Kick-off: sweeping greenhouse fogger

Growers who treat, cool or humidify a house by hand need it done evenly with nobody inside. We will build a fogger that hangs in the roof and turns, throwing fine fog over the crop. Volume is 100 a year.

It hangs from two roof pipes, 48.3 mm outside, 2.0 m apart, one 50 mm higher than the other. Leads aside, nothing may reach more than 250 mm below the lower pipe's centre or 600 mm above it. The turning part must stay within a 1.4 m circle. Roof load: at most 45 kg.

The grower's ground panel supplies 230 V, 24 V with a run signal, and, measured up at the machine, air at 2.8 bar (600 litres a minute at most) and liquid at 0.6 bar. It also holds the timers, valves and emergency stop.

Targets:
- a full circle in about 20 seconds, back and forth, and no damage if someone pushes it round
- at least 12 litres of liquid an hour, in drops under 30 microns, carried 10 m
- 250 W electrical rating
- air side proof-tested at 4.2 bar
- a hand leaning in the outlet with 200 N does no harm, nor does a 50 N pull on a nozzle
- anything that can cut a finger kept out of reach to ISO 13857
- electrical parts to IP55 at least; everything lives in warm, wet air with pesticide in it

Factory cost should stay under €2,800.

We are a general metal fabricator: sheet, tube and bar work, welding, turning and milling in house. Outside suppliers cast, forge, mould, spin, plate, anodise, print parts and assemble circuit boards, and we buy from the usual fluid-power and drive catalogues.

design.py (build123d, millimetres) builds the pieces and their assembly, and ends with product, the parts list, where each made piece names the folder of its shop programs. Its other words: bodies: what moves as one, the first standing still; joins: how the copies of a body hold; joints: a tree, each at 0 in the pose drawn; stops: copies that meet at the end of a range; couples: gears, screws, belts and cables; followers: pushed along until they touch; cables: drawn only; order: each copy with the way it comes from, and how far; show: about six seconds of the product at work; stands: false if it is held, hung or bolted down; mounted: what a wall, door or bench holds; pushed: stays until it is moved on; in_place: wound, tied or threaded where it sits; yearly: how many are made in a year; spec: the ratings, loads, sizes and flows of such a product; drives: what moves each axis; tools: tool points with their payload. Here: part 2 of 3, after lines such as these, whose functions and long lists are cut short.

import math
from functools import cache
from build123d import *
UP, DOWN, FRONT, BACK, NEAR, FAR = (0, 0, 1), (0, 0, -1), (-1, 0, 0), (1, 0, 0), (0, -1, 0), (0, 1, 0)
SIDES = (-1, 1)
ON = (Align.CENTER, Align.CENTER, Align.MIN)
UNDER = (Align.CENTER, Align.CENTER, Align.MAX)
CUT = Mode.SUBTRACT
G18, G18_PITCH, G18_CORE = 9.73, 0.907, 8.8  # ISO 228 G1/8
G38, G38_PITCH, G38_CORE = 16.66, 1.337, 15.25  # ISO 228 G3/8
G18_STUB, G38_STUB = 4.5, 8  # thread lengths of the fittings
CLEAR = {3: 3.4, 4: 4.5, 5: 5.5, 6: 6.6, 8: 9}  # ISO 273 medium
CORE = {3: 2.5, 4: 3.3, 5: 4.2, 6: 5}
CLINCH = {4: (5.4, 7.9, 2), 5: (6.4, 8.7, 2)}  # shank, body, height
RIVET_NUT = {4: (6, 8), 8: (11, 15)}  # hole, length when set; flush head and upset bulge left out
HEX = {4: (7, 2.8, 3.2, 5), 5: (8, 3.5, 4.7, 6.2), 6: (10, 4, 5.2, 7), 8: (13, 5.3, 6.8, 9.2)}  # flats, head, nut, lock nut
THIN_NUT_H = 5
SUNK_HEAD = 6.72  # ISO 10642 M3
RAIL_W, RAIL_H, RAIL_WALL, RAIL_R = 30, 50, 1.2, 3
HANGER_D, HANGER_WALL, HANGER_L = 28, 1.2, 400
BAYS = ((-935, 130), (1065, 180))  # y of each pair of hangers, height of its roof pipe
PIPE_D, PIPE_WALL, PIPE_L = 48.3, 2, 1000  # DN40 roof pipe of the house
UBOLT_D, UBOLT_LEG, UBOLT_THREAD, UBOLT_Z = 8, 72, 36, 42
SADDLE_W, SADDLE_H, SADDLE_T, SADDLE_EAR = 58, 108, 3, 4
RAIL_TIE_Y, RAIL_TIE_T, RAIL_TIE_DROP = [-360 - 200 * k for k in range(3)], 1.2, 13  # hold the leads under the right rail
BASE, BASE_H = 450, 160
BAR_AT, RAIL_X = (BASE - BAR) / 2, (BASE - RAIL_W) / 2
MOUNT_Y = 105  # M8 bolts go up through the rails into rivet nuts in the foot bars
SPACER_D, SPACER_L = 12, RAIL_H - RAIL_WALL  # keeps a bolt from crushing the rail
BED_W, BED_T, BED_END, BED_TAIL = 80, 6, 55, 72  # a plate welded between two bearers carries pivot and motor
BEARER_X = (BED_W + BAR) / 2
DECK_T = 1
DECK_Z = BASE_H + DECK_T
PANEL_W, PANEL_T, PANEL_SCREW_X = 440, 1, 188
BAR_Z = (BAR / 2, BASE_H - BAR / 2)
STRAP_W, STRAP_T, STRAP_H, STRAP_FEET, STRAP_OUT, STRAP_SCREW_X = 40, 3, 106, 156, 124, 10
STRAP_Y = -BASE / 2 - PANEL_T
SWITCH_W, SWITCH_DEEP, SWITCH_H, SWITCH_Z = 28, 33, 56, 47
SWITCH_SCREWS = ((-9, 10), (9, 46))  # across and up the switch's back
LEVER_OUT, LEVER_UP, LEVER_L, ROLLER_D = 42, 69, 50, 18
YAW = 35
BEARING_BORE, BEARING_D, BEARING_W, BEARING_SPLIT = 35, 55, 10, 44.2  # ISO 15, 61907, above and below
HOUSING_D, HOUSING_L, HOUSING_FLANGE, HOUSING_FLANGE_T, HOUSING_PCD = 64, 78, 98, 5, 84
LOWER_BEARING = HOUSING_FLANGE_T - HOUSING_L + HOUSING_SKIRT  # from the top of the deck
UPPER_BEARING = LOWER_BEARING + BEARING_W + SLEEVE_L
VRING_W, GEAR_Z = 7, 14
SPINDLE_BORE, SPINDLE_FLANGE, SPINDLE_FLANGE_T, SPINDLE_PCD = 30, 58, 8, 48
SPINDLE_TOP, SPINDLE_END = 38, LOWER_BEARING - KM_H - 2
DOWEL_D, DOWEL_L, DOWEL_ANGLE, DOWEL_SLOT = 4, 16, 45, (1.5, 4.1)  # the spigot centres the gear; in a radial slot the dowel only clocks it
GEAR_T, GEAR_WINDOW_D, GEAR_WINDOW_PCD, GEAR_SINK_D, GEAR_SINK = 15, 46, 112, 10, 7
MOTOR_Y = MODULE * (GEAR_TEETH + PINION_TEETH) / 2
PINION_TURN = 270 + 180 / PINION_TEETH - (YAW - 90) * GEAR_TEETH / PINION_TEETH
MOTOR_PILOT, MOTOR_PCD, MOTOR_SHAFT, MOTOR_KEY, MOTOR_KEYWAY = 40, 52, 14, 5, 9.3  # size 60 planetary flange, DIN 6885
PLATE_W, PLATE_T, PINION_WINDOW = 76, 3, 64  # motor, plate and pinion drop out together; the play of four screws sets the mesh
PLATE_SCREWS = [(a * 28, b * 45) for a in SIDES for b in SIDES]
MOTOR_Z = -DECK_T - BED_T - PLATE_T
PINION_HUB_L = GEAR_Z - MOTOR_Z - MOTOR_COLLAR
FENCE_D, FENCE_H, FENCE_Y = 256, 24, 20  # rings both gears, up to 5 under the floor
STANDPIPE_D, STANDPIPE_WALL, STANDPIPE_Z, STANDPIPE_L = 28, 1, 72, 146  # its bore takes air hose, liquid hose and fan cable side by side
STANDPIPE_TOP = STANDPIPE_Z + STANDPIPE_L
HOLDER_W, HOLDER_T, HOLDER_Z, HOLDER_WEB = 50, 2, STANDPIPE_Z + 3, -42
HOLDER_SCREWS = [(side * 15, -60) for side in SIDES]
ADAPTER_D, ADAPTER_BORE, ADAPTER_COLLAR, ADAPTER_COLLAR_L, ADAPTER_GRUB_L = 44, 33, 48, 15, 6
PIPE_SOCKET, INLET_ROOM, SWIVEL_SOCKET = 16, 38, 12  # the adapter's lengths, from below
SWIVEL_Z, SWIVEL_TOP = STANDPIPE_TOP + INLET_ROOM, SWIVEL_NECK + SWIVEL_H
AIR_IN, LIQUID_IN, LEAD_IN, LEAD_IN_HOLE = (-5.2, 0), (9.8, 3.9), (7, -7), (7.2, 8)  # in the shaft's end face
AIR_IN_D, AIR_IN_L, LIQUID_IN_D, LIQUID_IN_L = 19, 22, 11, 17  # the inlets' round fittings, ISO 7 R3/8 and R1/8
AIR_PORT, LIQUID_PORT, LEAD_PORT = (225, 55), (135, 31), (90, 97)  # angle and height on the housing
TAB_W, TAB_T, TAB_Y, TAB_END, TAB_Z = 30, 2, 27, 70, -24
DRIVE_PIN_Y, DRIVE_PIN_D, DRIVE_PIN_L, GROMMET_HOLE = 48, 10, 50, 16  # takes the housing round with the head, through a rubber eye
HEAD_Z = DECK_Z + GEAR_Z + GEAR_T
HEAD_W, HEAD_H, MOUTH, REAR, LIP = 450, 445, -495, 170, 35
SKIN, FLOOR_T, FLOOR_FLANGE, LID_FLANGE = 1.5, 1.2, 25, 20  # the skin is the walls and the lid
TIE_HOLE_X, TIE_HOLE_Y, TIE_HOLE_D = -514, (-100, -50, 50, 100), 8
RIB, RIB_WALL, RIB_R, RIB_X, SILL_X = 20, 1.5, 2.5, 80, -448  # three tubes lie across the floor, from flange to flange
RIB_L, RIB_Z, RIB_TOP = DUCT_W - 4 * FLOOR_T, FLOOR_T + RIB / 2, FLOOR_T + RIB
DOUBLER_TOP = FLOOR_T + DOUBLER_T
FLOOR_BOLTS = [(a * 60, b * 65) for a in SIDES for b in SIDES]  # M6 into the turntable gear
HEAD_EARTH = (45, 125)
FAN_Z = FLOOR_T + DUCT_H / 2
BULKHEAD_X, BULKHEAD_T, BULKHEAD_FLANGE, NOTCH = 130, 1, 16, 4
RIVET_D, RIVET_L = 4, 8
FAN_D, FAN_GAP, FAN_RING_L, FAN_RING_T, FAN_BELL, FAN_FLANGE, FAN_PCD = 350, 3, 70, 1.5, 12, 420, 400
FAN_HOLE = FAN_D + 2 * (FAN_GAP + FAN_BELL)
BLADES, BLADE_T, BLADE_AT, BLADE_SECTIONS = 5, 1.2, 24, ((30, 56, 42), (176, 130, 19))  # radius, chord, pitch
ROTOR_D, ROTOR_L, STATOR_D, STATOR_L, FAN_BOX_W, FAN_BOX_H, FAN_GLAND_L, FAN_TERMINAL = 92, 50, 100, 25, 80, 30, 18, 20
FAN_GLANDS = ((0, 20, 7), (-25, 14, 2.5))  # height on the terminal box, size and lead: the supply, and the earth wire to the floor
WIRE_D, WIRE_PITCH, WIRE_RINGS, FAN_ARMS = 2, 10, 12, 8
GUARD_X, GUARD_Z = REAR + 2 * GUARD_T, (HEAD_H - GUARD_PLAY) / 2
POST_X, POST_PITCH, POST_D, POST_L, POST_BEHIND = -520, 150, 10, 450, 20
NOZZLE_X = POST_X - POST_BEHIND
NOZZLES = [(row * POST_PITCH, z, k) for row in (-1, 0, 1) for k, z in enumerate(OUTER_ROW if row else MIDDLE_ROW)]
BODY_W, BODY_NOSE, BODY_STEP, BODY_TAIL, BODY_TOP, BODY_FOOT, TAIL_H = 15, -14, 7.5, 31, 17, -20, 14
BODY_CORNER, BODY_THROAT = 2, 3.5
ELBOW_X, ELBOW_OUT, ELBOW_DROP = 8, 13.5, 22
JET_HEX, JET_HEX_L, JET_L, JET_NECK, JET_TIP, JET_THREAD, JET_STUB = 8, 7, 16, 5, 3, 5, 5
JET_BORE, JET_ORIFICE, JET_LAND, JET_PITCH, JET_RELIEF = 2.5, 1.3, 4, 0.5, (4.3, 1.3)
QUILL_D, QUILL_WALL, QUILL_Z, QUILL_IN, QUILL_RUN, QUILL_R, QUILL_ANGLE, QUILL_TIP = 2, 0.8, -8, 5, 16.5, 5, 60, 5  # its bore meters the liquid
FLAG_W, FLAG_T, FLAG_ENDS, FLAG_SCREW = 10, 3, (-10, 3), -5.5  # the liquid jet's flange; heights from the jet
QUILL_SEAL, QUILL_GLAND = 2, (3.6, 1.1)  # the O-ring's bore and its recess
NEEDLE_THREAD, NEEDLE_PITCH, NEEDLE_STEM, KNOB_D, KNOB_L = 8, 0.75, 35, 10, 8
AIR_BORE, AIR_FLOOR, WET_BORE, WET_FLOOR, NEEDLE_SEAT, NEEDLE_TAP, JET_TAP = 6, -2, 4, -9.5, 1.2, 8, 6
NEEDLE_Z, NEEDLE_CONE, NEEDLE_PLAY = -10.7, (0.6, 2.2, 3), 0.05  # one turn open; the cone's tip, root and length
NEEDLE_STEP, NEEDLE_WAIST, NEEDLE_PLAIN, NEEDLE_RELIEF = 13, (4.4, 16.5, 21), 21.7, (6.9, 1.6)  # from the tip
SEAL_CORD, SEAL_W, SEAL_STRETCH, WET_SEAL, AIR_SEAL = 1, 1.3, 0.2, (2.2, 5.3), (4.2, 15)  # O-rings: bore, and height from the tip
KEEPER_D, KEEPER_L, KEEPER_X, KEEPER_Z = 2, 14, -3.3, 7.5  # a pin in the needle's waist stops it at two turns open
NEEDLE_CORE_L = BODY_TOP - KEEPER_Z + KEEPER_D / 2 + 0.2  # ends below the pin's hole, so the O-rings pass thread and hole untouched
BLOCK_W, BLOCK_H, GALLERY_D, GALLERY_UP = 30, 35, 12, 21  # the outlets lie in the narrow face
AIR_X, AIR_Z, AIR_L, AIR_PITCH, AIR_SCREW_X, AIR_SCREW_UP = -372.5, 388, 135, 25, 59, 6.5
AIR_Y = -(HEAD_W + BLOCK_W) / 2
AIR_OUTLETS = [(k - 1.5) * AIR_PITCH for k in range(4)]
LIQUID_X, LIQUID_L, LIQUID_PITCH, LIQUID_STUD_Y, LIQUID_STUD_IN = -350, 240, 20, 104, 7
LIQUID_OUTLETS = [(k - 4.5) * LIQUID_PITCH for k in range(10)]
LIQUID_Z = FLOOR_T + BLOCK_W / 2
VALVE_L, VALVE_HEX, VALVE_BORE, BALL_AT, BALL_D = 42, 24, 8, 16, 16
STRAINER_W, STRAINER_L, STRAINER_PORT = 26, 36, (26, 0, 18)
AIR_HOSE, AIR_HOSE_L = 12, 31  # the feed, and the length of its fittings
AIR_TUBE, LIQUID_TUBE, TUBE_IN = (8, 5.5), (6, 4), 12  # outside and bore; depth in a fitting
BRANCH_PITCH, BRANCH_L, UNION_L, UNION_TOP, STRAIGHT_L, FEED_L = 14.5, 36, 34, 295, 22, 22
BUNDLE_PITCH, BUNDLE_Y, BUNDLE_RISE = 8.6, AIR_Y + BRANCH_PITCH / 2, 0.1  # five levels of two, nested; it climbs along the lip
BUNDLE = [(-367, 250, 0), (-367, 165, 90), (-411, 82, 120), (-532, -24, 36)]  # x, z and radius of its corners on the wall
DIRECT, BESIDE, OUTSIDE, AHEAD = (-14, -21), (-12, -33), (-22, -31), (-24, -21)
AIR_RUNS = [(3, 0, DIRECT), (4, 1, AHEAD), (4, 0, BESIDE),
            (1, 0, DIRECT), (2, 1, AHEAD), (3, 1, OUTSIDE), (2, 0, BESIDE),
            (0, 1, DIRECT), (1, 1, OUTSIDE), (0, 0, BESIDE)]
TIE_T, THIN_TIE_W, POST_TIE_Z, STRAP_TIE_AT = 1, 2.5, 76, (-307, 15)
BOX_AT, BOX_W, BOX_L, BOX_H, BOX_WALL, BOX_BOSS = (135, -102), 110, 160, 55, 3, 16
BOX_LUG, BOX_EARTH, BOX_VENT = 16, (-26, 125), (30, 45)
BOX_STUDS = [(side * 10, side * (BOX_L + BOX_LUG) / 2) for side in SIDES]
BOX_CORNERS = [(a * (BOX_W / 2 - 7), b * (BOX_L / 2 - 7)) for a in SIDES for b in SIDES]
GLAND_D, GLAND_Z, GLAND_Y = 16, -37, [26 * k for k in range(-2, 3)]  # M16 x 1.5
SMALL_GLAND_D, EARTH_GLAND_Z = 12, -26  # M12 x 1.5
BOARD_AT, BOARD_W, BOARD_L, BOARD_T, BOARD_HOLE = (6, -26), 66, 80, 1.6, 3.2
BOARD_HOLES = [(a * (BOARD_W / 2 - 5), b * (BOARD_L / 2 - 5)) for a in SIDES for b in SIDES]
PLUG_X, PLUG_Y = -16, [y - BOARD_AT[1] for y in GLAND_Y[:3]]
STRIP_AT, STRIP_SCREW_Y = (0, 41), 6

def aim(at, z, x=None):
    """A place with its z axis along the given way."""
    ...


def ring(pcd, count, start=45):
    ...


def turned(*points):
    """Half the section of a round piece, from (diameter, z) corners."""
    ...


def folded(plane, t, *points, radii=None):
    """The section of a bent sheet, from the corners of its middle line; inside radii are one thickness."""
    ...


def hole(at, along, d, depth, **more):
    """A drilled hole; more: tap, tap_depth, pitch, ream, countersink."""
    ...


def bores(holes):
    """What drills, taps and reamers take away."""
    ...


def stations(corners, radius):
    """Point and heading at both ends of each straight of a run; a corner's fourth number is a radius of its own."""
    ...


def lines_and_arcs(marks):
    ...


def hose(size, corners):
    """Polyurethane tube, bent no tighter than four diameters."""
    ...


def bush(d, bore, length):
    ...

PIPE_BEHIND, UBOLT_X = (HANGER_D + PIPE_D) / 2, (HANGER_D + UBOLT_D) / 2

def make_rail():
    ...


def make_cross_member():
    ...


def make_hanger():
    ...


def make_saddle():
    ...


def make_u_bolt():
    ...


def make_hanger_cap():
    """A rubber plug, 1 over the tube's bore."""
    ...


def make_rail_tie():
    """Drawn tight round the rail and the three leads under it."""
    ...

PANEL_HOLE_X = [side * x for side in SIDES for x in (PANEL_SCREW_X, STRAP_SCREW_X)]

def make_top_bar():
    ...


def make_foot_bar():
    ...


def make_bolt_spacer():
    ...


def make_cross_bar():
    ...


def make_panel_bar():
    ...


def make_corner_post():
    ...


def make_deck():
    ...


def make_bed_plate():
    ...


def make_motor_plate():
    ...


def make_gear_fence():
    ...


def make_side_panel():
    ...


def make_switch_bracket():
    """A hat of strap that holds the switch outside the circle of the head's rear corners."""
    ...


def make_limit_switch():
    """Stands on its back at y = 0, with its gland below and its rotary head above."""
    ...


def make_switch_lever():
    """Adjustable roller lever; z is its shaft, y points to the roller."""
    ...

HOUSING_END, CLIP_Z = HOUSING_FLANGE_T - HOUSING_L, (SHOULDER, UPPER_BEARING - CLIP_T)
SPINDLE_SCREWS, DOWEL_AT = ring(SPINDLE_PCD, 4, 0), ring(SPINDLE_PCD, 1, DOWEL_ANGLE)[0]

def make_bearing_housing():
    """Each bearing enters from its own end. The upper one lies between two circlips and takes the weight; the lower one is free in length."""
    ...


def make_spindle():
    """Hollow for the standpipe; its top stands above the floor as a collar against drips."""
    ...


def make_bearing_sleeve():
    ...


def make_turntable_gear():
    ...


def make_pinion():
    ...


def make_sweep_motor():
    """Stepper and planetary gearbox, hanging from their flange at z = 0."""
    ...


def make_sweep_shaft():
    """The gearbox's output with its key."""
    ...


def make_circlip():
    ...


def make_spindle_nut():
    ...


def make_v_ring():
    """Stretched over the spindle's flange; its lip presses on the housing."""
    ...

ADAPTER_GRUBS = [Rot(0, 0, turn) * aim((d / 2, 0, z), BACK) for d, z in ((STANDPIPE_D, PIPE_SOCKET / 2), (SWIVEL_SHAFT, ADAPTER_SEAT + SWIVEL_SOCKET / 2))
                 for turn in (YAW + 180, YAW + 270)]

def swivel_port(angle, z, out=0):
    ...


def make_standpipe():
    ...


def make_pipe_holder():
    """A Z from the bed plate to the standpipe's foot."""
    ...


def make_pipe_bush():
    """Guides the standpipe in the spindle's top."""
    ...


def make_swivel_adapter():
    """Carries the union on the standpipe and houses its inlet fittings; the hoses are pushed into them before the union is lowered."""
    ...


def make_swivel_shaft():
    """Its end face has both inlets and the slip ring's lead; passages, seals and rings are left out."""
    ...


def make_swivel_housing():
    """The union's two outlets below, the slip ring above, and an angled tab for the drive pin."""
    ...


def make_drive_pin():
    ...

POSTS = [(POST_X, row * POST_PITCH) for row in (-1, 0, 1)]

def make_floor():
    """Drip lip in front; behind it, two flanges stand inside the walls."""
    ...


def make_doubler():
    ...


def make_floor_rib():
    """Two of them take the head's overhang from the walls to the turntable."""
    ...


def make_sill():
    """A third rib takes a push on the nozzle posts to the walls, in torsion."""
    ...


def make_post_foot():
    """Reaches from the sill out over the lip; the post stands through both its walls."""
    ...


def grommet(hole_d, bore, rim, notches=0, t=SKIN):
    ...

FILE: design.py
# ---------------------------------------------------------------- fan
def make_fan_motor():
    """Wall ring with its inlet bell, wire guard, stator and terminal box; z points downstream from the face that the flange lies on."""
    bore, bell, t = FAN_D / 2 + FAN_GAP, FAN_HOLE / 2, FAN_RING_T
    with BuildPart() as motor:
        revolve(folded(Plane.XZ, t, (FAN_FLANGE / 2, -t / 2), (bore + t / 2, -t / 2), (bore + t / 2, FAN_RING_L + WIRE_D), radii=[bell - bore - t]))
        with Locations(*ring(FAN_PCD, 4)):
            Hole(CLEAR[5] / 2)
        with BuildSketch(Plane.XY.offset(FAN_RING_L + WIRE_D / 2)), PolarLocations((bore + 1) / 2, FAN_ARMS, 180 / FAN_ARMS):
            Rectangle(bore + 1, 2 * WIRE_D)
        extrude(amount=2 * WIRE_D)
        with BuildSketch(Plane.XY.offset(FAN_RING_L)):
            for k in range(1, WIRE_RINGS + 1):
                Circle(bore - k * WIRE_PITCH + WIRE_D)
                Circle(bore - k * WIRE_PITCH, mode=CUT)
        extrude(amount=WIRE_D)
        with Locations((0, 0, ROTOR_L + 1)):
            Cylinder(STATOR_D / 2, STATOR_L, align=ON)
            with Locations((0, 0, STATOR_L + FAN_BOX_H / 2)):
                Box(FAN_BOX_W, FAN_BOX_W, FAN_BOX_H)
                Box(*[size - 2 * BOX_WALL for size in (FAN_BOX_W, FAN_BOX_W, FAN_BOX_H)], mode=CUT)
                Box(2 * FAN_TERMINAL, FAN_BOX_W - 16, FAN_BOX_H)  # terminal block and capacitor
                for y, d, lead in FAN_GLANDS:
                    with Locations(aim((-FAN_BOX_W / 2, y, 0), FRONT)):
                        Cylinder(d / 2, FAN_GLAND_L, align=ON)
                        Hole(lead / 2 + 0.1, FAN_GLAND_L)
            Hole(7.55, STATOR_L)
    return motor.part


def make_impeller():
    """The motor's outer rotor with its shaft and twisted blades."""
    with BuildPart() as blade:
        for radius, chord, pitch in BLADE_SECTIONS:
            with BuildSketch(Plane.YZ.offset(radius)), Locations((0, BLADE_AT)):
                Rectangle(chord, BLADE_T, rotation=pitch)
        loft()
        Cylinder(FAN_D / 2, 4 * ROTOR_L, rotation=(0, 0, 180), mode=Mode.INTERSECT)
    with BuildPart() as impeller:
        revolve(turned((0, -6), (ROTOR_D - 12, -6), (ROTOR_D, 0), (ROTOR_D, ROTOR_L), (15, ROTOR_L), (15, ROTOR_L + STATOR_L + 0.9), (0, ROTOR_L + STATOR_L + 0.9)))
        with PolarLocations(0, BLADES, 180 / BLADES):
            add(blade.part)
    return impeller.part


# ---------------------------------------------------------------- nozzles
def port(at, along, depth, tap_depth, size=(G18, G18_PITCH, G18_CORE)):
    return hole(at, along, size[2], depth, tap=size[0], pitch=size[1], tap_depth=tap_depth)


POST_HOLES = [hole((0, 0, 0), UP, CORE[5], 14, tap=5, tap_depth=11)]
BODY_HOLES = [  # passages
    hole((POST_BEHIND, 0, TAIL_H / 2), DOWN, POST_D + 0.2, TAIL_H + 1),
    hole((BODY_NOSE, 0, 0), BACK, JET_BORE, ELBOW_X - BODY_NOSE),
    hole((KEEPER_X, -BODY_W / 2, KEEPER_Z), FAR, KEEPER_D, BODY_W + 1),
    *[hole((BODY_NOSE, 0, QUILL_Z), BACK, d, depth) for d, depth in (QUILL_GLAND, (QUILL_D + 0.1, QUILL_IN + 2), (NEEDLE_SEAT, -BODY_NOSE - 1))],
    port((ELBOW_X, -BODY_W / 2, 0), FAR, 6.5, 5),
    port((0, 0, BODY_FOOT), UP, 6.5, 5),
    *[hole((0, 0, BODY_TOP), DOWN, d - 0.2, BODY_TOP - floor, ream=d) for d, floor in ((AIR_BORE, AIR_FLOOR), (WET_BORE, WET_FLOOR))],
    hole((0, 0, WET_FLOOR), DOWN, NEEDLE_SEAT, 3),
    port((0, 0, BODY_TOP), DOWN, NEEDLE_CORE_L, NEEDLE_TAP, (NEEDLE_THREAD, NEEDLE_PITCH, NEEDLE_THREAD - NEEDLE_PITCH)),
    port((BODY_NOSE, 0, 0), BACK, JET_TAP + 0.8, JET_TAP, (JET_THREAD, JET_PITCH, JET_THREAD - JET_PITCH)),
    hole((BODY_NOSE, 0, QUILL_Z + FLAG_SCREW), BACK, CORE[3], 7, tap=3, tap_depth=6),
    hole((BODY_TAIL, 0, 0), FRONT, CORE[5], 10, tap=5, tap_depth=8.5)]
FLAG_HOLES = [hole((-FLAG_T, 0, 0), BACK, QUILL_D + 0.1, FLAG_T + 1), hole((-FLAG_T, 0, FLAG_SCREW), BACK, CLEAR[3], FLAG_T + 1, countersink=SUNK_HEAD)]
NEEDLE_GROOVES = {**{name: (bore + SEAL_STRETCH, z - SEAL_W / 2, z + SEAL_W / 2) for name, (bore, z) in (("lower seal groove", WET_SEAL), ("upper seal groove", AIR_SEAL))},
                  "waist": NEEDLE_WAIST, "thread relief": (NEEDLE_RELIEF[0], NEEDLE_STEM - NEEDLE_RELIEF[1], NEEDLE_STEM)}


def make_nozzle_post():
    """Cold-drawn bar, left unwelded to keep its strength; free-standing it takes only 60 N at the top nozzle, so a strap holds its top."""
    with BuildPart() as post:
        Cylinder(POST_D / 2, POST_L, align=ON)
        add(bores(POST_HOLES), mode=CUT)
    return post.part


def nozzle_outline():
    tail = TAIL_H / 2
    with BuildSketch(Plane.XZ) as outline:
        Polygon((BODY_NOSE, BODY_FOOT), (BODY_STEP, BODY_FOOT), (BODY_STEP, -tail), (BODY_TAIL, -tail), (BODY_TAIL, tail),
                (BODY_STEP, tail), (BODY_STEP, BODY_TOP), (BODY_NOSE, BODY_TOP), align=None)
        corners = outline.vertices().sort_by_distance((BODY_STEP, 0, 0))
        fillet(corners[:2], BODY_THROAT)
        fillet([v for v in outline.vertices() if any(v.distance_to(c) < 0.01 for c in corners[2:])], BODY_CORNER)
    return outline.sketch


def make_nozzle_body():
    """Air comes in at the side and goes round the needle's stem; liquid comes in below, through the needle's seat; the tail clamps on the post."""
    with BuildPart() as body:
        extrude(nozzle_outline(), amount=BODY_W / 2, both=True)
        add(bores(BODY_HOLES), mode=CUT)
    return body.part


def make_air_jet():
    relief_d, relief_w = JET_RELIEF
    with BuildPart() as jet:
        revolve(turned((0, -JET_STUB), (JET_THREAD - 1, -JET_STUB), (JET_THREAD, 0.5 - JET_STUB), (JET_THREAD, -relief_w), (relief_d, -relief_w),
                       (relief_d, JET_HEX_L), (JET_NECK, JET_HEX_L), (JET_NECK, JET_L - JET_LAND), (JET_TIP, JET_L), (0, JET_L)))
        with BuildSketch():
            RegularPolygon(JET_HEX / 2, 6, major_radius=False)
        extrude(amount=JET_HEX_L)
        add(bores([hole((0, 0, -JET_STUB), UP, JET_BORE, JET_STUB + JET_L - JET_LAND)]), mode=CUT)
        Hole(JET_ORIFICE / 2)
    return jet.part


def make_liquid_jet():
    """Its tip stands at the edge of the air stream, which shears the liquid into fog."""
    with BuildPart() as quill:
        with BuildLine(Plane.XZ) as run:
            Line((0, 0), (-QUILL_RUN, 0))
            bend = CenterArc((-QUILL_RUN, QUILL_R), QUILL_R, 270, -QUILL_ANGLE)
            PolarLine(bend @ 1, QUILL_TIP, 180 - QUILL_ANGLE)
        with BuildSketch(Plane.YZ):
            Circle(QUILL_D / 2)
            Circle(QUILL_D / 2 - QUILL_WALL, mode=CUT)
        sweep(path=run.line)
    return quill.part


def make_jet_flange():
    """Sets the liquid jet's depth; its countersunk screw sets the roll. Both come off together, which frees the air jet."""
    with BuildPart() as flange:
        with BuildSketch(Plane.XY.offset(FLAG_ENDS[0])):
            Rectangle(FLAG_T, FLAG_W, align=(Align.MAX, Align.CENTER))
        extrude(amount=FLAG_ENDS[1] - FLAG_ENDS[0])
        add(bores(FLAG_HOLES), mode=CUT)
    return flange.part


def needle_profile():
    """From the tip to the knob, before the grooves."""
    (tip, root, cone), wet, air = NEEDLE_CONE, WET_BORE - NEEDLE_PLAY, AIR_BORE - NEEDLE_PLAY
    return [(tip, 0), (root, cone), (wet, cone + 1), (wet, NEEDLE_STEP), (air, NEEDLE_STEP + 0.7), (air, NEEDLE_PLAIN - 0.6),
            (NEEDLE_THREAD, NEEDLE_PLAIN), (NEEDLE_THREAD, NEEDLE_STEM)]


def make_needle():
    """Its cone trims or shuts the nozzle's liquid; one O-ring parts liquid from air, the other seals the air in."""
    top = NEEDLE_STEM + KNOB_L
    with BuildPart() as needle:
        revolve(turned((0, 0), *needle_profile(), (KNOB_D, NEEDLE_STEM + 1), (KNOB_D, top), (0, top)))
        for d, low, high in NEEDLE_GROOVES.values():
            revolve(turned((d, low), (KNOB_D, low), (KNOB_D, high), (d, high)), mode=CUT)
    return needle.part


def o_ring(bore):
    with BuildPart() as seal:
        Torus((bore + SEAL_CORD) / 2, SEAL_CORD / 2)
    return seal.part


# ---------------------------------------------------------------- manifolds, valves, fittings and tubes
def manifold_holes(length, outlets):
    """A gallery along x with a G3/8 port at each end, and G1/8 outlets in the face at z = 0."""
    holes = []
    for side in SIDES:
        at, along = (side * length / 2, 0, GALLERY_UP), (-side, 0, 0)
        holes += [hole(at, along, GALLERY_D, length / 2 + 1), port(at, along, 13, 10.5, (G38, G38_PITCH, G38_CORE))]
    for x in outlets:
        holes += [hole((x, 0, 0), UP, 6, GALLERY_UP - 2), port((x, 0, 0), UP, 8.5, 6.5)]
    return holes


AIR_HOLES = [*manifold_holes(AIR_L, AIR_OUTLETS),
             port((0, BLOCK_W / 2, GALLERY_UP), NEAR, 13, 10.5, (G38, G38_PITCH, G38_CORE)),  # fed through the wall
             *[hole((side * AIR_SCREW_X, BLOCK_W / 2, AIR_SCREW_UP), NEAR, CORE[4], BLOCK_W + 1, tap=4, tap_depth=10) for side in SIDES]]
LIQUID_HOLES = [*manifold_holes(LIQUID_L, LIQUID_OUTLETS),
                *[hole((side * LIQUID_STUD_Y, BLOCK_W / 2, LIQUID_STUD_IN), NEAR, CLEAR[4], BLOCK_W + 1) for side in SIDES]]


def manifold(length, holes):
    with BuildPart() as block:
        Box(length, BLOCK_W, BLOCK_H, align=ON)
        add(bores(holes), mode=CUT)
    return block.part


def make_air_manifold():
    return manifold(AIR_L, AIR_HOLES)


def make_liquid_manifold():
    return manifold(LIQUID_L, LIQUID_HOLES)


def make_valve_body():
    """Mini ball valve along z, male below and female above; the stem leaves along +x."""
    with BuildPart() as valve:
        with BuildSketch():
            RegularPolygon(VALVE_HEX / 2, 6, major_radius=False, rotation=30)
        extrude(amount=VALVE_L)
        Cylinder(G38 / 2, G38_STUB, align=UNDER)
        Hole(VALVE_BORE / 2)
        with Locations((0, 0, VALVE_L)):
            Hole(G38 / 2, G38_STUB + 2)
        with Locations((0, 0, BALL_AT)):
            Sphere(BALL_D / 2 + 0.04, mode=CUT)
        with Locations(aim((0, 0, BALL_AT), BACK, UP)):
            Cylinder(3.04, VALVE_HEX, align=ON, mode=CUT)
            with Locations((5.5, -4, VALVE_HEX / 2), (-4, 5.5, VALVE_HEX / 2)):
                Box(2, 2, 3, align=ON)  # the handle's stops
    return valve.part


def make_valve_ball():
    """Ball, stem and wing handle; z is the stem and x the bore."""
    neck = VALVE_HEX / 2 + 0.5
    with BuildPart() as ball:
        Sphere(BALL_D / 2, rotation=(0, 0, 90))
        Cylinder(3, neck + 4, align=ON)
        Cylinder(VALVE_BORE / 2, 2 * BALL_D, rotation=(0, 90, 0), mode=CUT)
        with Locations((4, 0, neck)):
            Box(8, 6, 3, align=ON)
        with BuildSketch(Plane.XZ):
            Polygon((-8, neck + 3), (8, neck + 3), (13, neck + 11), (7, neck + 11), (3, neck + 8), (-3, neck + 8), (-7, neck + 11), (-13, neck + 11), align=None)
        extrude(amount=3.5, both=True)
    return ball.part


def push_in(thread, stub, flats, length, tube):
    """A straight push-in fitting: thread below z = 0, release collar on top."""
    with BuildPart() as fitting:
        revolve(turned((0, -stub), (thread, -stub), (thread, 0), (flats - 0.5, 0), (flats - 0.5, length - 4), (tube + 2.5, length - 4),
                       (tube + 2.5, length - 2), (flats - 0.5, length - 2), (flats - 0.5, length), (0, length)))
        with BuildSketch():
            RegularPolygon(flats / 2, 6, major_radius=False)
        extrude(amount=7)
        Hole(tube / 2 - 1)
        with Locations((0, 0, length)):
            Hole(tube / 2, TUBE_IN)
    return fitting.part


def round_push_in(thread, stub, d, length, tube, key):
    """A push-in fitting for close ports, turned by a hexagon key in its bore."""
    with BuildPart() as fitting:
        revolve(turned((0, -stub), (thread, -stub), (thread, 0), (d, 0), (d, length - 4), (tube + 2.5, length - 4), (tube + 2.5, length - 2),
                       (d, length - 2), (d, length), (tube, length), (tube, length - TUBE_IN), (0, length - TUBE_IN)))
        with BuildSketch():
            RegularPolygon(key / 2, 6, major_radius=False)
        extrude(amount=length, both=True, mode=CUT)
    return fitting.part


def make_coupler():
    """Self-closing air coupler, shut."""
    with BuildPart() as coupler:
        revolve(turned((0, -G38_STUB), (G38, -G38_STUB), (G38, 0), (25, 0), (25, 14), (27, 15), (27, 32), (21, 35), (21, 51), (19, 52), (12, 52), (12, 30), (0, 30)))
        with BuildSketch():
            RegularPolygon(13, 6, major_radius=False)
        extrude(amount=12)
    return coupler.part


def make_strainer():
    """Angle strainer: in at the side, out through its stub; the cap takes the screen out with it. The screen is left out."""
    with BuildPart() as strainer:
        Box(STRAINER_W, STRAINER_W, STRAINER_L, align=ON)
        fillet(strainer.edges().filter_by(Axis.Z), 2)
        Cylinder(G38 / 2, G38_STUB, align=UNDER)
        with BuildSketch(Plane.XY.offset(STRAINER_L)):
            RegularPolygon(11, 6, major_radius=False)
        extrude(amount=10)
        with Locations(aim(STRAINER_PORT, BACK)):
            Cylinder(10.5, STRAINER_PORT[0], align=UNDER)
            Hole(G38 / 2, G38_STUB + 2)
            Hole(VALVE_BORE / 2, STRAINER_PORT[0])
        revolve(turned((0, -G38_STUB), (VALVE_BORE, -G38_STUB), (VALVE_BORE, 4), (18, 4), (18, STRAINER_L), (0, STRAINER_L)), mode=CUT)
    return strainer.part


def make_flush_plug():
    with BuildPart() as plug:
        Cylinder(G38 / 2, G38_STUB, align=UNDER)
        with BuildSketch():
            RegularPolygon(11, 6, major_radius=False)
        extrude(amount=6)
    return plug.part


@cache
def socket(length):
    """The barrel and release collar of a push-in fitting for air tube, with its mouth at z = 0."""
    with BuildPart() as barrel:
        revolve(turned((0, length), (10, length), (14, length - 2), (14, 4), (10.5, 4), (10.5, 2), (13.5, 2), (13.5, 0),
                       (AIR_TUBE[0], 0), (AIR_TUBE[0], TUBE_IN), (0, TUBE_IN)))
    return barrel.part


def make_air_elbow():
    """Its thread points to +y, its mouth down."""
    with BuildPart() as elbow:
        with Locations((0, -ELBOW_OUT, -ELBOW_DROP)):
            add(socket(ELBOW_DROP + 7.5))
        with BuildSketch(Plane.XZ):
            RegularPolygon(6, 6, major_radius=False)
        extrude(amount=5)
        with Locations(aim((0, G18_STUB, 0), NEAR)):
            Cylinder(G18 / 2, G18_STUB + ELBOW_OUT, align=ON)
            Cylinder(2.5, G18_STUB + ELBOW_OUT, align=ON, mode=CUT)
        with Locations((0, -ELBOW_OUT, 3)):
            Cylinder(AIR_TUBE[1] / 2, ELBOW_DROP, align=UNDER, mode=CUT)
    return elbow.part


def wye(length, threaded):
    """A Y fitting: one inlet at z = 0, two mouths side by side along x below it."""
    fork = TUBE_IN + 5 - length
    with BuildPart() as part:
        with Locations((0, 0, -length)), GridLocations(BRANCH_PITCH, 0, 2, 1):
            add(socket(TUBE_IN + 4))
        with BuildSketch(Plane.XY.offset(fork)):
            SlotCenterToCenter(BRANCH_PITCH, 13)
        extrude(amount=4, both=True)
        if threaded:
            Cylinder(5.5, -fork, align=UNDER)
            Cylinder(G18 / 2, G18_STUB, align=ON)
            with BuildSketch():
                RegularPolygon(7, 6, major_radius=False)
            extrude(amount=-7)
        else:
            with Locations(aim((0, 0, 0), DOWN)):
                add(socket(TUBE_IN + 4))
        with BuildSketch(Plane.XY.offset(fork)):
            SlotCenterToCenter(BRANCH_PITCH, 7)
        extrude(amount=2, both=True, mode=CUT)
        with Locations((0, 0, fork)):
            Cylinder(AIR_TUBE[1] / 2, length, align=ON, mode=CUT)
            with GridLocations(BRANCH_PITCH, 0, 2, 1):
                Cylinder(AIR_TUBE[1] / 2, length, align=UNDER, mode=CUT)
    return part.part


def in_bundle(level, layer):
    """How far a tube lies out from the wall and up from the bundle's middle."""
    return BUNDLE_PITCH * (layer + (4 - level) / 2), BUNDLE_PITCH * (level - 2) * math.sin(math.pi / 3)


def air_route(k):
    """From the manifold down the wall in the bundle, round the lip's corner, along its edge and up to nozzle k."""
    (post_y, z, _), (level, layer, lane) = NOZZLES[k], AIR_RUNS[k]
    out, up = in_bundle(level, layer)
    if level > 1:
        x, mouth, gathered = AIR_X + AIR_OUTLETS[4 - level], AIR_Z - BRANCH_L, 215
    else:
        x, mouth, gathered = AIR_X + AIR_OUTLETS[3] + (0.5 - level) * BRANCH_PITCH, UNION_TOP - UNION_L, 198
    y = BUNDLE_Y - layer * BRANCH_PITCH
    corners = [(x, y, mouth + TUBE_IN), (x, y, mouth - 10), (BUNDLE[0][0] - up, BUNDLE_Y - out, gathered)]
    line = [Vector(x, BUNDLE_Y - out, z) for x, z, _ in BUNDLE]
    ways = [(b - a).normalized() for a, b in zip(line, line[1:])]
    ups = [Vector(w.Z, 0, -w.X) for w in ways]
    corners += [(*(line[n] + (ups[n - 1] + ups[n]) * (up / (1 + ups[n - 1].dot(ups[n])))), BUNDLE[n][2] - up) for n in (1, 2)]
    toe = line[3] + ups[2] * up + ways[2] * out
    lane_x, lane_y, end = POST_X + lane[0], post_y + lane[1], z - ELBOW_DROP
    leaves = lane_y + (32 if post_y < 0 else 0)  # the near row's tubes come back from beyond the corner
    corners += [(*toe, BUNDLE[3][2] + out), (toe.X, leaves, toe.Z + BUNDLE_RISE * (leaves - toe.Y)), (lane_x, lane_y, 70)]
    if lane != DIRECT:
        corners.append((lane_x, lane_y, end - 55, 60))
    elbow = (NOZZLE_X + ELBOW_X, post_y - BODY_W / 2 - ELBOW_OUT)
    return [*corners, (*elbow, end - 12, 60), (*elbow, end + TUBE_IN)]


def make_air_tube(k):
    return hose(AIR_TUBE, air_route(k))


def make_liquid_tube(k):
    """From nozzle k down beside its post, and back over the lip to the liquid manifold."""
    post_y, z, storey = NOZZLES[k]
    mouth, outlet = z + BODY_FOOT - STRAIGHT_L, LIQUID_X - STRAIGHT_L
    corners = [(NOZZLE_X, post_y, mouth + TUBE_IN)]
    if storey:
        lane = (POST_X - 10, post_y + 5 + 7 * storey)
        corners += [(NOZZLE_X, post_y, mouth - 8), (*lane, mouth - 27 - 7 * storey), (*lane, 48), (MOUTH + 10, lane[1], 48)]
    else:
        corners += [(NOZZLE_X, post_y, 52), (MOUTH + 10, post_y - 27, 46)]
    corners += [(outlet - 20, LIQUID_OUTLETS[k], LIQUID_Z), (outlet + TUBE_IN, LIQUID_OUTLETS[k], LIQUID_Z)]
    return hose(LIQUID_TUBE, corners)


def tie_round(centres, radius, width, plane=Plane.XY):
    """A cable tie, drawn tight round circles."""
    hull = []
    for run in (sorted(centres), sorted(centres, reverse=True)):
        side = []
        for point in map(Vector, run):
            while len(side) > 1 and (side[-1] - side[-2]).cross(point - side[-1]).Z < 0.5:
                side.pop()
            side.append(point)
        hull += side[:-1]
    with BuildPart() as tie:
        for grow, mode in ((TIE_T, Mode.ADD), (0, CUT)):
            with BuildSketch(plane):
                Polygon(*hull, align=None)
                offset(amount=radius + grow)
            extrude(amount=width / 2, both=True, mode=mode)
    return tie.part


def cable_tie(width):
    """Round the bundle on the wall."""
    return tie_round([in_bundle(level, layer) for level in (0, 4) for layer in (0, 1)], AIR_TUBE[0] / 2, width)


def tubes_through(plane):
    """Where air tubes pass a plane near its origin; a slanting tube counts as two circles."""
    centres = []
    for k in range(len(NOZZLES)):
        for edge in lines_and_arcs(stations(air_route(k), 4 * AIR_TUBE[0])):
            points = [plane.to_local_coords(edge @ (n / 8)) for n in range(9)]
            for a, b in zip(points, points[1:]):
                if a.Z * b.Z < 0 and a.length < POST_PITCH / 2:
                    along = (b - a).normalized()
                    centre, smear = a - along * (a.Z / along.Z), AIR_TUBE[0] / 2 * (1 - abs(along.Z)) ** 0.5
                    centres += [tuple(centre + along * side * smear)[:2] for side in SIDES]
    return centres


def post_tie(row):
    """Round the air tubes that rise at one post."""
    plane = Plane((*POSTS[row], POST_TIE_Z))
    return tie_round(tubes_through(plane), AIR_TUBE[0] / 2, THIN_TIE_W, plane)


def lip_tie(k):
    """Through a hole of the lip and round the air tubes that run along its edge."""
    plane = Plane((TIE_HOLE_X, TIE_HOLE_Y[k], 0), x_dir=BACK, z_dir=NEAR)
    over_lip = [(x, FLOOR_T + 0.3 - AIR_TUBE[0] / 2) for x in (MOUTH - LIP - TIE_HOLE_X + 1, -TIE_HOLE_D / 2 - 1)]
    return tie_round(tubes_through(plane) + over_lip, AIR_TUBE[0] / 2, THIN_TIE_W, plane)


def make_strap_tie():
    """Holds the switch's cable under the bracket's lower arm."""
    arm = [(side * (STRAP_W / 2 - 2.6), (BASE_H - STRAP_H + STRAP_T) / 2) for side in SIDES]
    return tie_round([*arm, (0, STRAP_TIE_AT[1])], 3, 4.8, Plane.XZ)


# ---------------------------------------------------------------- electrics
BOX_BOSSES = [*[(BOARD_AT[0] + x, BOARD_AT[1] + y) for x, y in BOARD_HOLES], *[(STRIP_AT[0], STRIP_AT[1] + side * STRIP_SCREW_Y) for side in SIDES]]


def make_junction_box():
    with BuildPart() as box:
        with BuildSketch():
            RectangleRounded(BOX_W, BOX_L, 6)
        extrude(amount=-BOX_H)
        with BuildSketch(Plane.XY.offset(-BOX_WALL)):
            Rectangle(BOX_W - 2 * BOX_WALL, BOX_L - 2 * BOX_WALL)
            with Locations(*BOX_CORNERS):
                RectangleRounded(11, 11, 3, mode=CUT)
        extrude(amount=-BOX_H, mode=CUT)
        with Locations(*BOX_BOSSES):
            Cylinder(3.5, BOX_BOSS, align=UNDER)
            with Locations((0, 0, -BOX_BOSS)):
                Hole(1.2, 10)
        with Locations((0, 0, -BOX_H)), Locations(*BOX_CORNERS):
            Hole(1.7, 14)
        with BuildSketch(), Locations(*BOX_STUDS):
            Rectangle(2 * BOX_LUG, BOX_LUG)
            Circle(CLEAR[4] / 2, mode=CUT)
        extrude(amount=-BOX_WALL)
        with Locations(aim((BOX_EARTH[0], BOX_L / 2, EARTH_GLAND_Z), FAR)):
            Hole(SMALL_GLAND_D / 2 + 0.1, BOX_WALL)
        with Locations(*[aim((-BOX_W / 2, y, GLAND_Z), FRONT) for y in GLAND_Y]):
            Hole(GLAND_D / 2 + 0.1, BOX_WALL)
    return box.part


def make_box_lid():
    with BuildPart() as lid:
        with BuildSketch():
            RectangleRounded(BOX_W, BOX_L, 6)
            with Locations(*BOX_CORNERS):
                Circle(CLEAR[4] / 2, mode=CUT)
            with Locations(BOX_VENT):
                Circle(SMALL_GLAND_D / 2 + 0.1, mode=CUT)
        extrude(amount=-BOX_WALL)
    return lid.part


def cable_gland(d, flats, cap, length, bore):
    neck = 0.8 * flats
    with BuildPart() as gland:
        revolve(turned((0, -8), (d, -8), (d, 0), (neck - 1, 0), (neck, 5.5), (cap, 5.5), (cap, length - 6), (neck, length), (0, length)))
        with BuildSketch():
            RegularPolygon(flats / 2, 6, major_radius=False)
        extrude(amount=3.5)
        Hole(bore / 2)
    return gland.part


def make_box_vent():
    with BuildPart() as vent:
        Cylinder(SMALL_GLAND_D / 2, 10, align=UNDER)
        with BuildSketch():
            RegularPolygon(8.5, 6, major_radius=False)
        extrude(amount=6)
    return vent.part


def make_sweep_board():
    with BuildPart() as board:
        with BuildSketch():
            Rectangle(BOARD_W, BOARD_L)
            with Locations(*BOARD_HOLES):
                Circle(BOARD_HOLE / 2, mode=CUT)
        extrude(amount=BOARD_T)
    return board.part


def make_plug():
    """A coded four-pole plug in its upright header; the wires enter from -x."""
    with BuildPart() as plug:
        Box(7.3, 16.6, 9.2, align=ON)
        with Locations((0, 0, 9.2)):
            Box(10.4, 16, 14, align=ON)
        with Locations((0, 0, 23.2)), GridLocations(0, 3.81, 1, 4):
            Hole(1.4, 2)
    return plug.part


def make_terminal_strip():
    with BuildPart() as strip:
        Box(24, 42, 26, align=ON)
        with Locations((0, 0, 26)), GridLocations(0, 2 * STRIP_SCREW_Y, 1, 2):
            CounterBoreHole(BOARD_HOLE / 2, 3.5, 26 - BOARD_T)
    return strip.part


# ---------------------------------------------------------------- standard fasteners
def round_screw(d, length, head, height, crown, key, point=0.6):
    """A screw with a round head, which narrows to its crown."""
    with BuildPart() as screw:
        revolve(turned((0, -length), (max(d - 2 * point, 0.6), -length), (d, point - length), (d, 0), (head, 0), (head, 0.35 * height), (crown, height), (0, height)))
        with BuildSketch(Plane.XY.offset(height)):
            RegularPolygon(key / 2, 6, major_radius=False)
        extrude(amount=-0.55 * height, mode=CUT)
    return screw.part


def sunk_screw(d, length, head, key):
    with BuildPart() as screw:
        revolve(turned((0, -length), (d - 0.6, -length), (d, 0.3 - length), (d, (d - head) / 2), (head, 0), (0, 0)))
        with BuildSketch():
            RegularPolygon(key / 2, 6, major_radius=False)
        extrude(amount=-0.4 * d, mode=CUT)
    return screw.part


def hex_bolt(d, length):
    with BuildPart() as bolt:
        revolve(turned((0, -length), (d - 1.2, -length), (d, 0.6 - length), (d, 0), (0, 0)))
        with BuildSketch():
            RegularPolygon(HEX[d][0] / 2, 6, major_radius=False)
        extrude(amount=HEX[d][1])
    return bolt.part


def hex_nut(d, locking=False):
    flats, _, height, overall = HEX[d]
    with BuildPart() as nut:
        with BuildSketch():
            RegularPolygon(flats / 2, 6, major_radius=False)
        extrude(amount=height)
        if locking:
            Cylinder(0.45 * flats, overall, align=ON)
        Hole(d / 2)
    return nut.part


def thin_nut(d, flats):
    with BuildPart() as nut:
        with BuildSketch():
            RegularPolygon(flats / 2, 6, major_radius=False)
        extrude(amount=THIN_NUT_H)
        Hole(d / 2)
    return nut.part


def clinch_nut(d):
    shank, body, height = CLINCH[d]
    with BuildPart() as nut:
        revolve(turned((d, -0.9), (shank, -0.9), (shank, 0), (body, 0), (body, height), (d, height)))
    return nut.part


def rivet_nut(d):
    return bush(RIVET_NUT[d][0], d, RIVET_NUT[d][1])


def blind_rivet(d, length):
    """As it goes in; its mandrel and upset bulge are left out."""
    with BuildPart() as rivet:
        revolve(turned((0, -length), (d, -length), (d, 0), (2 * d, 0), (1.6 * d, 0.25 * d), (0, 0.25 * d)))
    return rivet.part


def pin(d, length, align=ON):
    with BuildPart() as part:
        Cylinder(d / 2, length, align=align)
        chamfer(part.edges().filter_by(GeomType.CIRCLE), 0.4)
    return part.part


# ---------------------------------------------------------------- places
FRAME = Pos(0, 0, RAIL_H + RAIL_TIE_DROP)
DECK = FRAME * Pos(0, 0, DECK_Z)
PIVOT = DECK * Rot(0, 0, YAW)
HEAD = FRAME * Pos(0, 0, HEAD_Z) * Rot(0, 0, YAW)

MOTOR = DECK * Pos(0, MOTOR_Y, MOTOR_Z)
PINION = DECK * Pos(0, MOTOR_Y, GEAR_Z) * Rot(0, 0, PINION_TURN + 180)
SWITCH = FRAME * Pos(0, STRAP_Y - STRAP_OUT, SWITCH_Z)
LEVER = SWITCH * aim((0, -LEVER_OUT, LEVER_UP), NEAR, BACK)
BOX = FRAME * Pos(*BOX_AT, BASE_H)
BOARD = BOX * aim((*BOARD_AT, -BOX_BOSS), DOWN, BACK)
BULKHEAD = HEAD * aim((BULKHEAD_X, 0, FAN_Z), FRONT, NEAR)
GUARD = HEAD * aim((GUARD_X, 0, GUARD_Z), FRONT, NEAR)
ADAPTER = FRAME * Pos(0, 0, STANDPIPE_TOP - PIPE_SOCKET)
SWIVEL = FRAME * Pos(0, 0, SWIVEL_Z)
SWIVEL_ON_HEAD = Pos(0, 0, SWIVEL_Z - HEAD_Z)
AIR = HEAD * Pos(AIR_X, AIR_Y, AIR_Z)
LIQUID = HEAD * aim((LIQUID_X, 0, LIQUID_Z), BACK, FAR)
STRAINER = LIQUID * aim((LIQUID_L / 2, 0, GALLERY_UP), BACK, UP)
VALVES = {"air valve": AIR * aim((0, BLOCK_W / 2, GALLERY_UP), FAR, FRONT),
          "liquid valve": STRAINER * aim(STRAINER_PORT, BACK, NEAR),
          "side valve": AIR * aim((AIR_L / 2, 0, GALLERY_UP), BACK, NEAR)}  # its handle points outward, clear of the lid
VALVE_SHUT = {"air valve": 0, "liquid valve": 0, "side valve": 90}  # the side inlet has no hose on it, and is shut
BALLS = {name: at * aim((0, 0, BALL_AT), BACK, UP) * Rot(0, 0, VALVE_SHUT[name]) for name, at in VALVES.items()}
NOZZLE_PLACES = [HEAD * Pos(NOZZLE_X, y, z) for y, z, _ in NOZZLES]
CLAMPS = [FRAME * Pos(side * RAIL_X, y, z) for y, z in BAYS for side in SIDES]
MOUNTS = [FRAME * Pos(a * RAIL_X, b * MOUNT_Y) for a in SIDES for b in SIDES]
UNIONS = [HEAD * Pos(AIR_X + AIR_OUTLETS[3], BUNDLE_Y - layer * BRANCH_PITCH, UNION_TOP) for layer in (0, 1)]
BUNDLE_MARKS = stations([(x, BUNDLE_Y, z, r) for x, z, r in BUNDLE], 0)
TIE_PLACES = [HEAD * aim(BUNDLE_MARKS[n][0] + BUNDLE_MARKS[n][1] * on, BUNDLE_MARKS[n][1], NEAR) for n, on in ((2, 2), (4, 2), (4, 58))]


def on_walls(spots, half_width, way):
    """Places on both sides of the head, facing out (way 1) or in (-1)."""
    return [HEAD * aim((x, side * half_width, z), (0, side * way, 0)) for side in SIDES for x, z in spots]


def spot(place, *point):
    """A point of a place, in the product's coordinates."""
    return [round(v, 3) for v in (place * Pos(*point or (0, 0, 0))).position]


def way(place, direction=UP):
    """A direction of a place, in the product's coordinates."""
    return [round(v, 6) for v in (place * Pos(direction)).position - place.position]


if __name__ == "__main__":
    rail, cross_member, hanger, saddle, u_bolt = make_rail(), make_cross_member(), make_hanger(), make_saddle(), make_u_bolt()
    top_bar, foot_bar, cross_bar, panel_bar, corner_post = make_top_bar(), make_foot_bar(), make_cross_bar(), make_panel_bar(), make_corner_post()
    nozzle_post, nozzle_body, air_jet, liquid_jet, needle = make_nozzle_post(), make_nozzle_body(), make_air_jet(), make_liquid_jet(), make_needle()
    air_elbow, valve_body, valve_ball, jet_flange = make_air_elbow(), make_valve_body(), make_valve_ball(), make_jet_flange()
    air_seal, wet_seal, jet_seal = o_ring(AIR_SEAL[0]), o_ring(WET_SEAL[0]), o_ring(QUILL_SEAL)
    keeper, jet_screw, hose_fitting = pin(KEEPER_D, KEEPER_L), sunk_screw(3, 8, SUNK_HEAD, 2), push_in(G38, G38_STUB, 22, AIR_HOSE_L, AIR_HOSE)
    gland, gland_nut, plug, branch, union = cable_gland(GLAND_D, 19, 21.2, 25, 9.2), thin_nut(GLAND_D, 22), make_plug(), wye(BRANCH_L, True), wye(UNION_L, False)
    roof_pipe, washer, small_nut = bush(PIPE_D, PIPE_D - 2 * PIPE_WALL, PIPE_L), bush(16, 8.4, 1.6), thin_nut(SMALL_GLAND_D, 17)
    bolt_spacer, circlip, liquid_fitting = make_bolt_spacer(), make_circlip(), push_in(G18, G18_STUB, 13, STRAIGHT_L, LIQUID_TUBE[0])
    link_tube = bush(*AIR_TUBE, AIR_Z - BRANCH_L - UNION_TOP + 2 * TUBE_IN)
    m4_screw, m5_screw, m6_screw = round_screw(4, 8, 7.6, 2.2, 3.5, 2.5), round_screw(5, 10, 9.5, 2.75, 4.2, 3), round_screw(6, 12, 10.5, 3.3, 5, 4)
    gear_screw, floor_screw, bracket_screw = round_screw(5, 16, 8.5, 5, 8.2, 4), round_screw(6, 16, 10, 6, 9.6, 5), round_screw(4, 12, 7.6, 2.2, 3.5, 2.5)
    tapping_screw, board_screw = round_screw(4.2, 13, 8, 3.4, 5.2, 3, 3.4), round_screw(2.9, 9.5, 5.5, 2.4, 3.6, 2, 2.3)
    mount_bolt, clamp_screw, set_screw, adapter_screw = hex_bolt(8, 70), hex_bolt(5, 8), pin(5, 6, UNDER), pin(4, ADAPTER_GRUB_L, UNDER)
    m8_nut, m8_rivet_nut, m4_lock_nut, needle_nut = hex_nut(8), rivet_nut(8), hex_nut(4, True), thin_nut(NEEDLE_THREAD, 11)
    m4_clinch, m5_clinch, m4_rivet_nut, short_stud, long_stud = clinch_nut(4), clinch_nut(5), rivet_nut(4), pin(4, 12), pin(4, 38)
    sheet_screw, switch_screw = round_screw(4, 6, 7.6, 2.2, 3.5, 2.5), round_screw(4, 10, 7.6, 2.2, 3.5, 2.5)
    floor_rib, post_foot, hanger_cap, rail_tie = make_floor_rib(), make_post_foot(), make_hanger_cap(), make_rail_tie()
    wall_rivet = blind_rivet(RIVET_D, RIVET_L)

    assembly = Compound(children=[
        *[FRAME * aim((-PIPE_L / 2, y + PIPE_BEHIND, z), BACK) * roof_pipe for y, z in BAYS],  # Roof pipe
        *[FRAME * Pos(side * RAIL_X, 0, -RAIL_H / 2) * rail for side in SIDES],  # Rail
        *[FRAME * Pos(0, side * RAIL_X, -RAIL_H / 2) * Rot(0, 0, 90) * cross_member for side in SIDES],  # Cross member
        *[FRAME * Pos(side * RAIL_X, y) * hanger for y, _ in BAYS for side in SIDES],  # Hanger
        *[FRAME * Pos(side * RAIL_X, y, HANGER_L) * hanger_cap for y, _ in BAYS for side in SIDES],  # Hanger cap
        *[FRAME * Pos(RAIL_X, y) * rail_tie for y in RAIL_TIE_Y],  # Rail tie
        *[at * Pos(0, PIPE_BEHIND) * saddle for at in CLAMPS],  # Saddle
        *[at * Pos(0, 0, side * UBOLT_Z) * u_bolt for at in CLAMPS for side in SIDES],  # U bolt
        *[at * aim((a * UBOLT_X, PIPE_BEHIND + SADDLE_EAR + SADDLE_T / 2, b * UBOLT_Z), FAR, BACK) * m8_nut for at in CLAMPS for b in SIDES for a in SIDES],  # Clamp nut
        *[FRAME * Rot(0, 0, turn) * Pos(-BAR_AT, 0, BAR_Z[0]) * foot_bar for turn in (0, 180)],  # Foot bar
        *[FRAME * Pos(side * BAR_AT, 0, BAR_Z[1]) * top_bar for side in SIDES],  # Top bar
        *[FRAME * Pos(0, -BAR_AT, z) * Rot(0, 0, 90) * panel_bar for z in BAR_Z],  # Panel bar
        *[FRAME * Pos(0, BAR_AT, z) * Rot(0, 0, 90) * cross_bar for z in BAR_Z],  # Cross bar
        *[FRAME * Pos(side * BEARER_X, 0, BAR_Z[1]) * cross_bar for side in SIDES],  # Cross bar
        *[FRAME * Pos(a * BAR_AT, b * BAR_AT, BASE_H / 2) * Rot(90, 0, 0) * corner_post for a in SIDES for b in SIDES],  # Corner post
        FRAME * Pos(0, 0, BASE_H) * make_deck(),  # Deck-1
        FRAME * Pos(0, 0, BASE_H - BED_T) * make_bed_plate(),  # Bed plate-1
        DECK * Pos(0, FENCE_Y) * make_gear_fence(),  # Gear fence-1
        *[at * Pos(0, 0, -SPACER_L) * bolt_spacer for at in MOUNTS],  # Bolt spacer
        *[at * aim((0, 0, -RAIL_H), DOWN) * washer for at in MOUNTS],  # Washer
        *[at * aim((0, 0, -RAIL_H - 1.6), DOWN) * mount_bolt for at in MOUNTS],  # Mount bolt
        *[at * m8_rivet_nut for at in MOUNTS],  # Rivet nut
        *[FRAME * aim((x, -BASE / 2, z), FAR) * m4_rivet_nut for z in BAR_Z for x in PANEL_HOLE_X],  # Panel nut
        FRAME * aim((0, -BASE / 2, 0), NEAR, BACK) * make_side_panel(),  # Side panel-1
        FRAME * Pos(0, STRAP_Y, BASE_H / 2) * make_switch_bracket(),  # Switch bracket-1
        *[FRAME * aim((side * PANEL_SCREW_X, STRAP_Y, z), NEAR) * switch_screw for side in SIDES for z in BAR_Z],  # Panel screw
        *[FRAME * aim((side * STRAP_SCREW_X, STRAP_Y - STRAP_T, z), NEAR) * bracket_screw for side in SIDES for z in BAR_Z],  # Bracket screw
        SWITCH * make_limit_switch(),  # Limit switch-1
        LEVER * make_switch_lever(),  # Switch lever-1
        *[SWITCH * aim((x, STRAP_T, z), FAR) * switch_screw for x, z in SWITCH_SCREWS],  # Switch screw

        DECK * make_bearing_housing(),  # Bearing housing-1
        *[DECK * Pos(x, y, HOUSING_FLANGE_T) * m6_screw for x, y in ring(HOUSING_PCD, 4)],  # Housing screw
        DECK * Pos(0, 0, UPPER_BEARING) * bush(BEARING_D, BEARING_SPLIT + 0.2, BEARING_W),  # Bearing outer ring-1
        PIVOT * Pos(0, 0, UPPER_BEARING) * bush(BEARING_SPLIT, BEARING_BORE, BEARING_W),  # Bearing inner ring-1
        DECK * Pos(0, 0, LOWER_BEARING) * bush(BEARING_D, BEARING_SPLIT + 0.2, BEARING_W),  # Lower bearing outer ring-1
        PIVOT * Pos(0, 0, LOWER_BEARING) * bush(BEARING_SPLIT, BEARING_BORE, BEARING_W),  # Lower bearing inner ring-1
        PIVOT * Pos(0, 0, LOWER_BEARING + BEARING_W) * make_bearing_sleeve(),  # Bearing sleeve-1
        *[DECK * Pos(0, 0, z) * circlip for z in CLIP_Z],  # Circlip
        PIVOT * make_spindle(),  # Spindle-1
        PIVOT * Pos(0, 0, LOWER_BEARING) * make_spindle_nut(),  # Spindle nut-1
        PIVOT * Pos(0, 0, HOUSING_FLANGE_T) * make_v_ring(),  # V ring-1
        PIVOT * Pos(*DOWEL_AT, GEAR_Z - SPINDLE_FLANGE_T) * pin(DOWEL_D, DOWEL_L),  # Dowel-1
        PIVOT * Pos(0, 0, GEAR_Z) * make_turntable_gear(),  # Turntable gear-1
        *[HEAD * Pos(x, y, -GEAR_SINK) * gear_screw for x, y in SPINDLE_SCREWS],  # Gear screw
        MOTOR * make_sweep_motor(),  # Sweep motor-1
        PINION * Pos(0, 0, MOTOR_Z - GEAR_Z) * make_sweep_shaft(),  # Sweep shaft-1
        MOTOR * make_motor_plate(),  # Motor plate-1
        *[MOTOR * Pos(x, y, PLATE_T) * m5_screw for x, y in ring(MOTOR_PCD, 4)],  # Motor screw
        *[MOTOR * aim((x, y, 0), DOWN) * m5_screw for x, y in PLATE_SCREWS],  # Plate screw
        PINION * make_pinion(),  # Pinion-1
        PINION * aim((0, MOTOR_SHAFT / 2 + 6, -PINION_HUB_L / 2), FAR) * set_screw,  # Set screw-1

        FRAME * Pos(0, 0, STANDPIPE_Z) * make_standpipe(),  # Standpipe-1
        FRAME * Pos(0, 0, HOLDER_Z) * make_pipe_holder(),  # Pipe holder-1
        *[FRAME * aim((x, y, BASE_H - BED_T - HOLDER_T), DOWN) * m5_screw for x, y in HOLDER_SCREWS],  # Holder screw
        PIVOT * Pos(0, 0, SPINDLE_TOP) * make_pipe_bush(),  # Pipe bush-1
        ADAPTER * make_swivel_adapter(),  # Swivel adapter-1
        *[ADAPTER * at * Pos(0, 0, ADAPTER_GRUB_L) * adapter_screw for at in ADAPTER_GRUBS],  # Adapter screw
        SWIVEL * make_swivel_shaft(),  # Swivel shaft-1
        SWIVEL * aim((*AIR_IN, 0), DOWN) * round_push_in(G38, G38_STUB, AIR_IN_D, AIR_IN_L, AIR_HOSE, 8),  # Swivel air inlet-1
        SWIVEL * aim((*LIQUID_IN, 0), DOWN) * round_push_in(G18, G18_STUB, LIQUID_IN_D, LIQUID_IN_L, LIQUID_TUBE[0], 4),  # Swivel liquid inlet-1
        HEAD * SWIVEL_ON_HEAD * make_swivel_housing(),  # Swivel housing-1
        HEAD * SWIVEL_ON_HEAD * swivel_port(*AIR_PORT) * hose_fitting,  # Swivel air fitting-1
        HEAD * SWIVEL_ON_HEAD * swivel_port(*LIQUID_PORT) * liquid_fitting,  # Swivel liquid fitting-1
        HEAD * SWIVEL_ON_HEAD * Pos(0, DRIVE_PIN_Y, TAB_Z) * grommet(GROMMET_HOLE, DRIVE_PIN_D, 21, t=TAB_T),  # Grommet-1
        HEAD * Pos(0, DRIVE_PIN_Y, FLOOR_T) * make_drive_pin(),  # Drive pin-1

        BOX * make_junction_box(),  # Junction box-1
        BOX * Pos(0, 0, -BOX_H) * make_box_lid(),  # Box lid-1
        *[BOX * aim((x, y, -BOX_H - BOX_WALL), DOWN) * tapping_screw for x, y in BOX_CORNERS],  # Lid screw
        *[BOX * aim((x, y, DECK_T), DOWN) * short_stud for x, y in BOX_STUDS],  # Box stud
        *[BOX * aim((x, y, -BOX_WALL), DOWN) * m4_lock_nut for x, y in BOX_STUDS],  # Box nut
        *[at * short_stud for at in (BOX * aim((*BOX_EARTH, DECK_T), DOWN), HEAD * Pos(*HEAD_EARTH))],  # Earth stud
        *[at * m4_lock_nut for at in (BOX * aim((*BOX_EARTH, 0), DOWN), HEAD * Pos(*HEAD_EARTH, FLOOR_T))],  # Earth nut
        *[BOX * aim((-BOX_W / 2, y, GLAND_Z), FRONT, FAR) * gland for y in GLAND_Y],  # Gland
        *[BOX * aim((BOX_WALL - BOX_W / 2, y, GLAND_Z), BACK, UP) * gland_nut for y in GLAND_Y],  # Gland nut
        BOX * aim((BOX_EARTH[0], BOX_L / 2, EARTH_GLAND_Z), FAR, BACK) * cable_gland(SMALL_GLAND_D, 15, 16.8, 22, 3.7),  # Earth gland-1
        BOX * aim((*BOX_VENT, -BOX_H - BOX_WALL), DOWN) * make_box_vent(),  # Box vent-1
        *[BOX * at * small_nut for at in (aim((BOX_EARTH[0], BOX_L / 2 - BOX_WALL, EARTH_GLAND_Z), NEAR, BACK), Pos(*BOX_VENT, -BOX_H))],  # Small gland nut
        BOARD * make_sweep_board(),  # Sweep board-1
        *[BOARD * Pos(PLUG_X, -y, BOARD_T) * plug for y in PLUG_Y],  # Plug
        BOX * aim((*STRIP_AT, -BOX_BOSS), DOWN, BACK) * make_terminal_strip(),  # Terminal strip-1
        *[BOX * aim((x, y, -BOX_BOSS - BOARD_T), DOWN) * board_screw for x, y in BOX_BOSSES],  # Board screw

        HEAD * make_floor(),  # Floor-1
        HEAD * Pos(0, 0, FLOOR_T) * make_doubler(),  # Doubler-1
        *[HEAD * Pos(side * RIB_X, 0, RIB_Z) * floor_rib for side in SIDES],  # Floor rib
        HEAD * Pos(SILL_X, 0, RIB_Z) * make_sill(),  # Sill-1
        *[HEAD * Pos(x, y, RIB_Z) * Rot(0, 0, -90) * post_foot for x, y in POSTS],  # Post foot
        *[HEAD * Pos(x, y, DOUBLER_TOP) * floor_screw for x, y in FLOOR_BOLTS],  # Floor screw
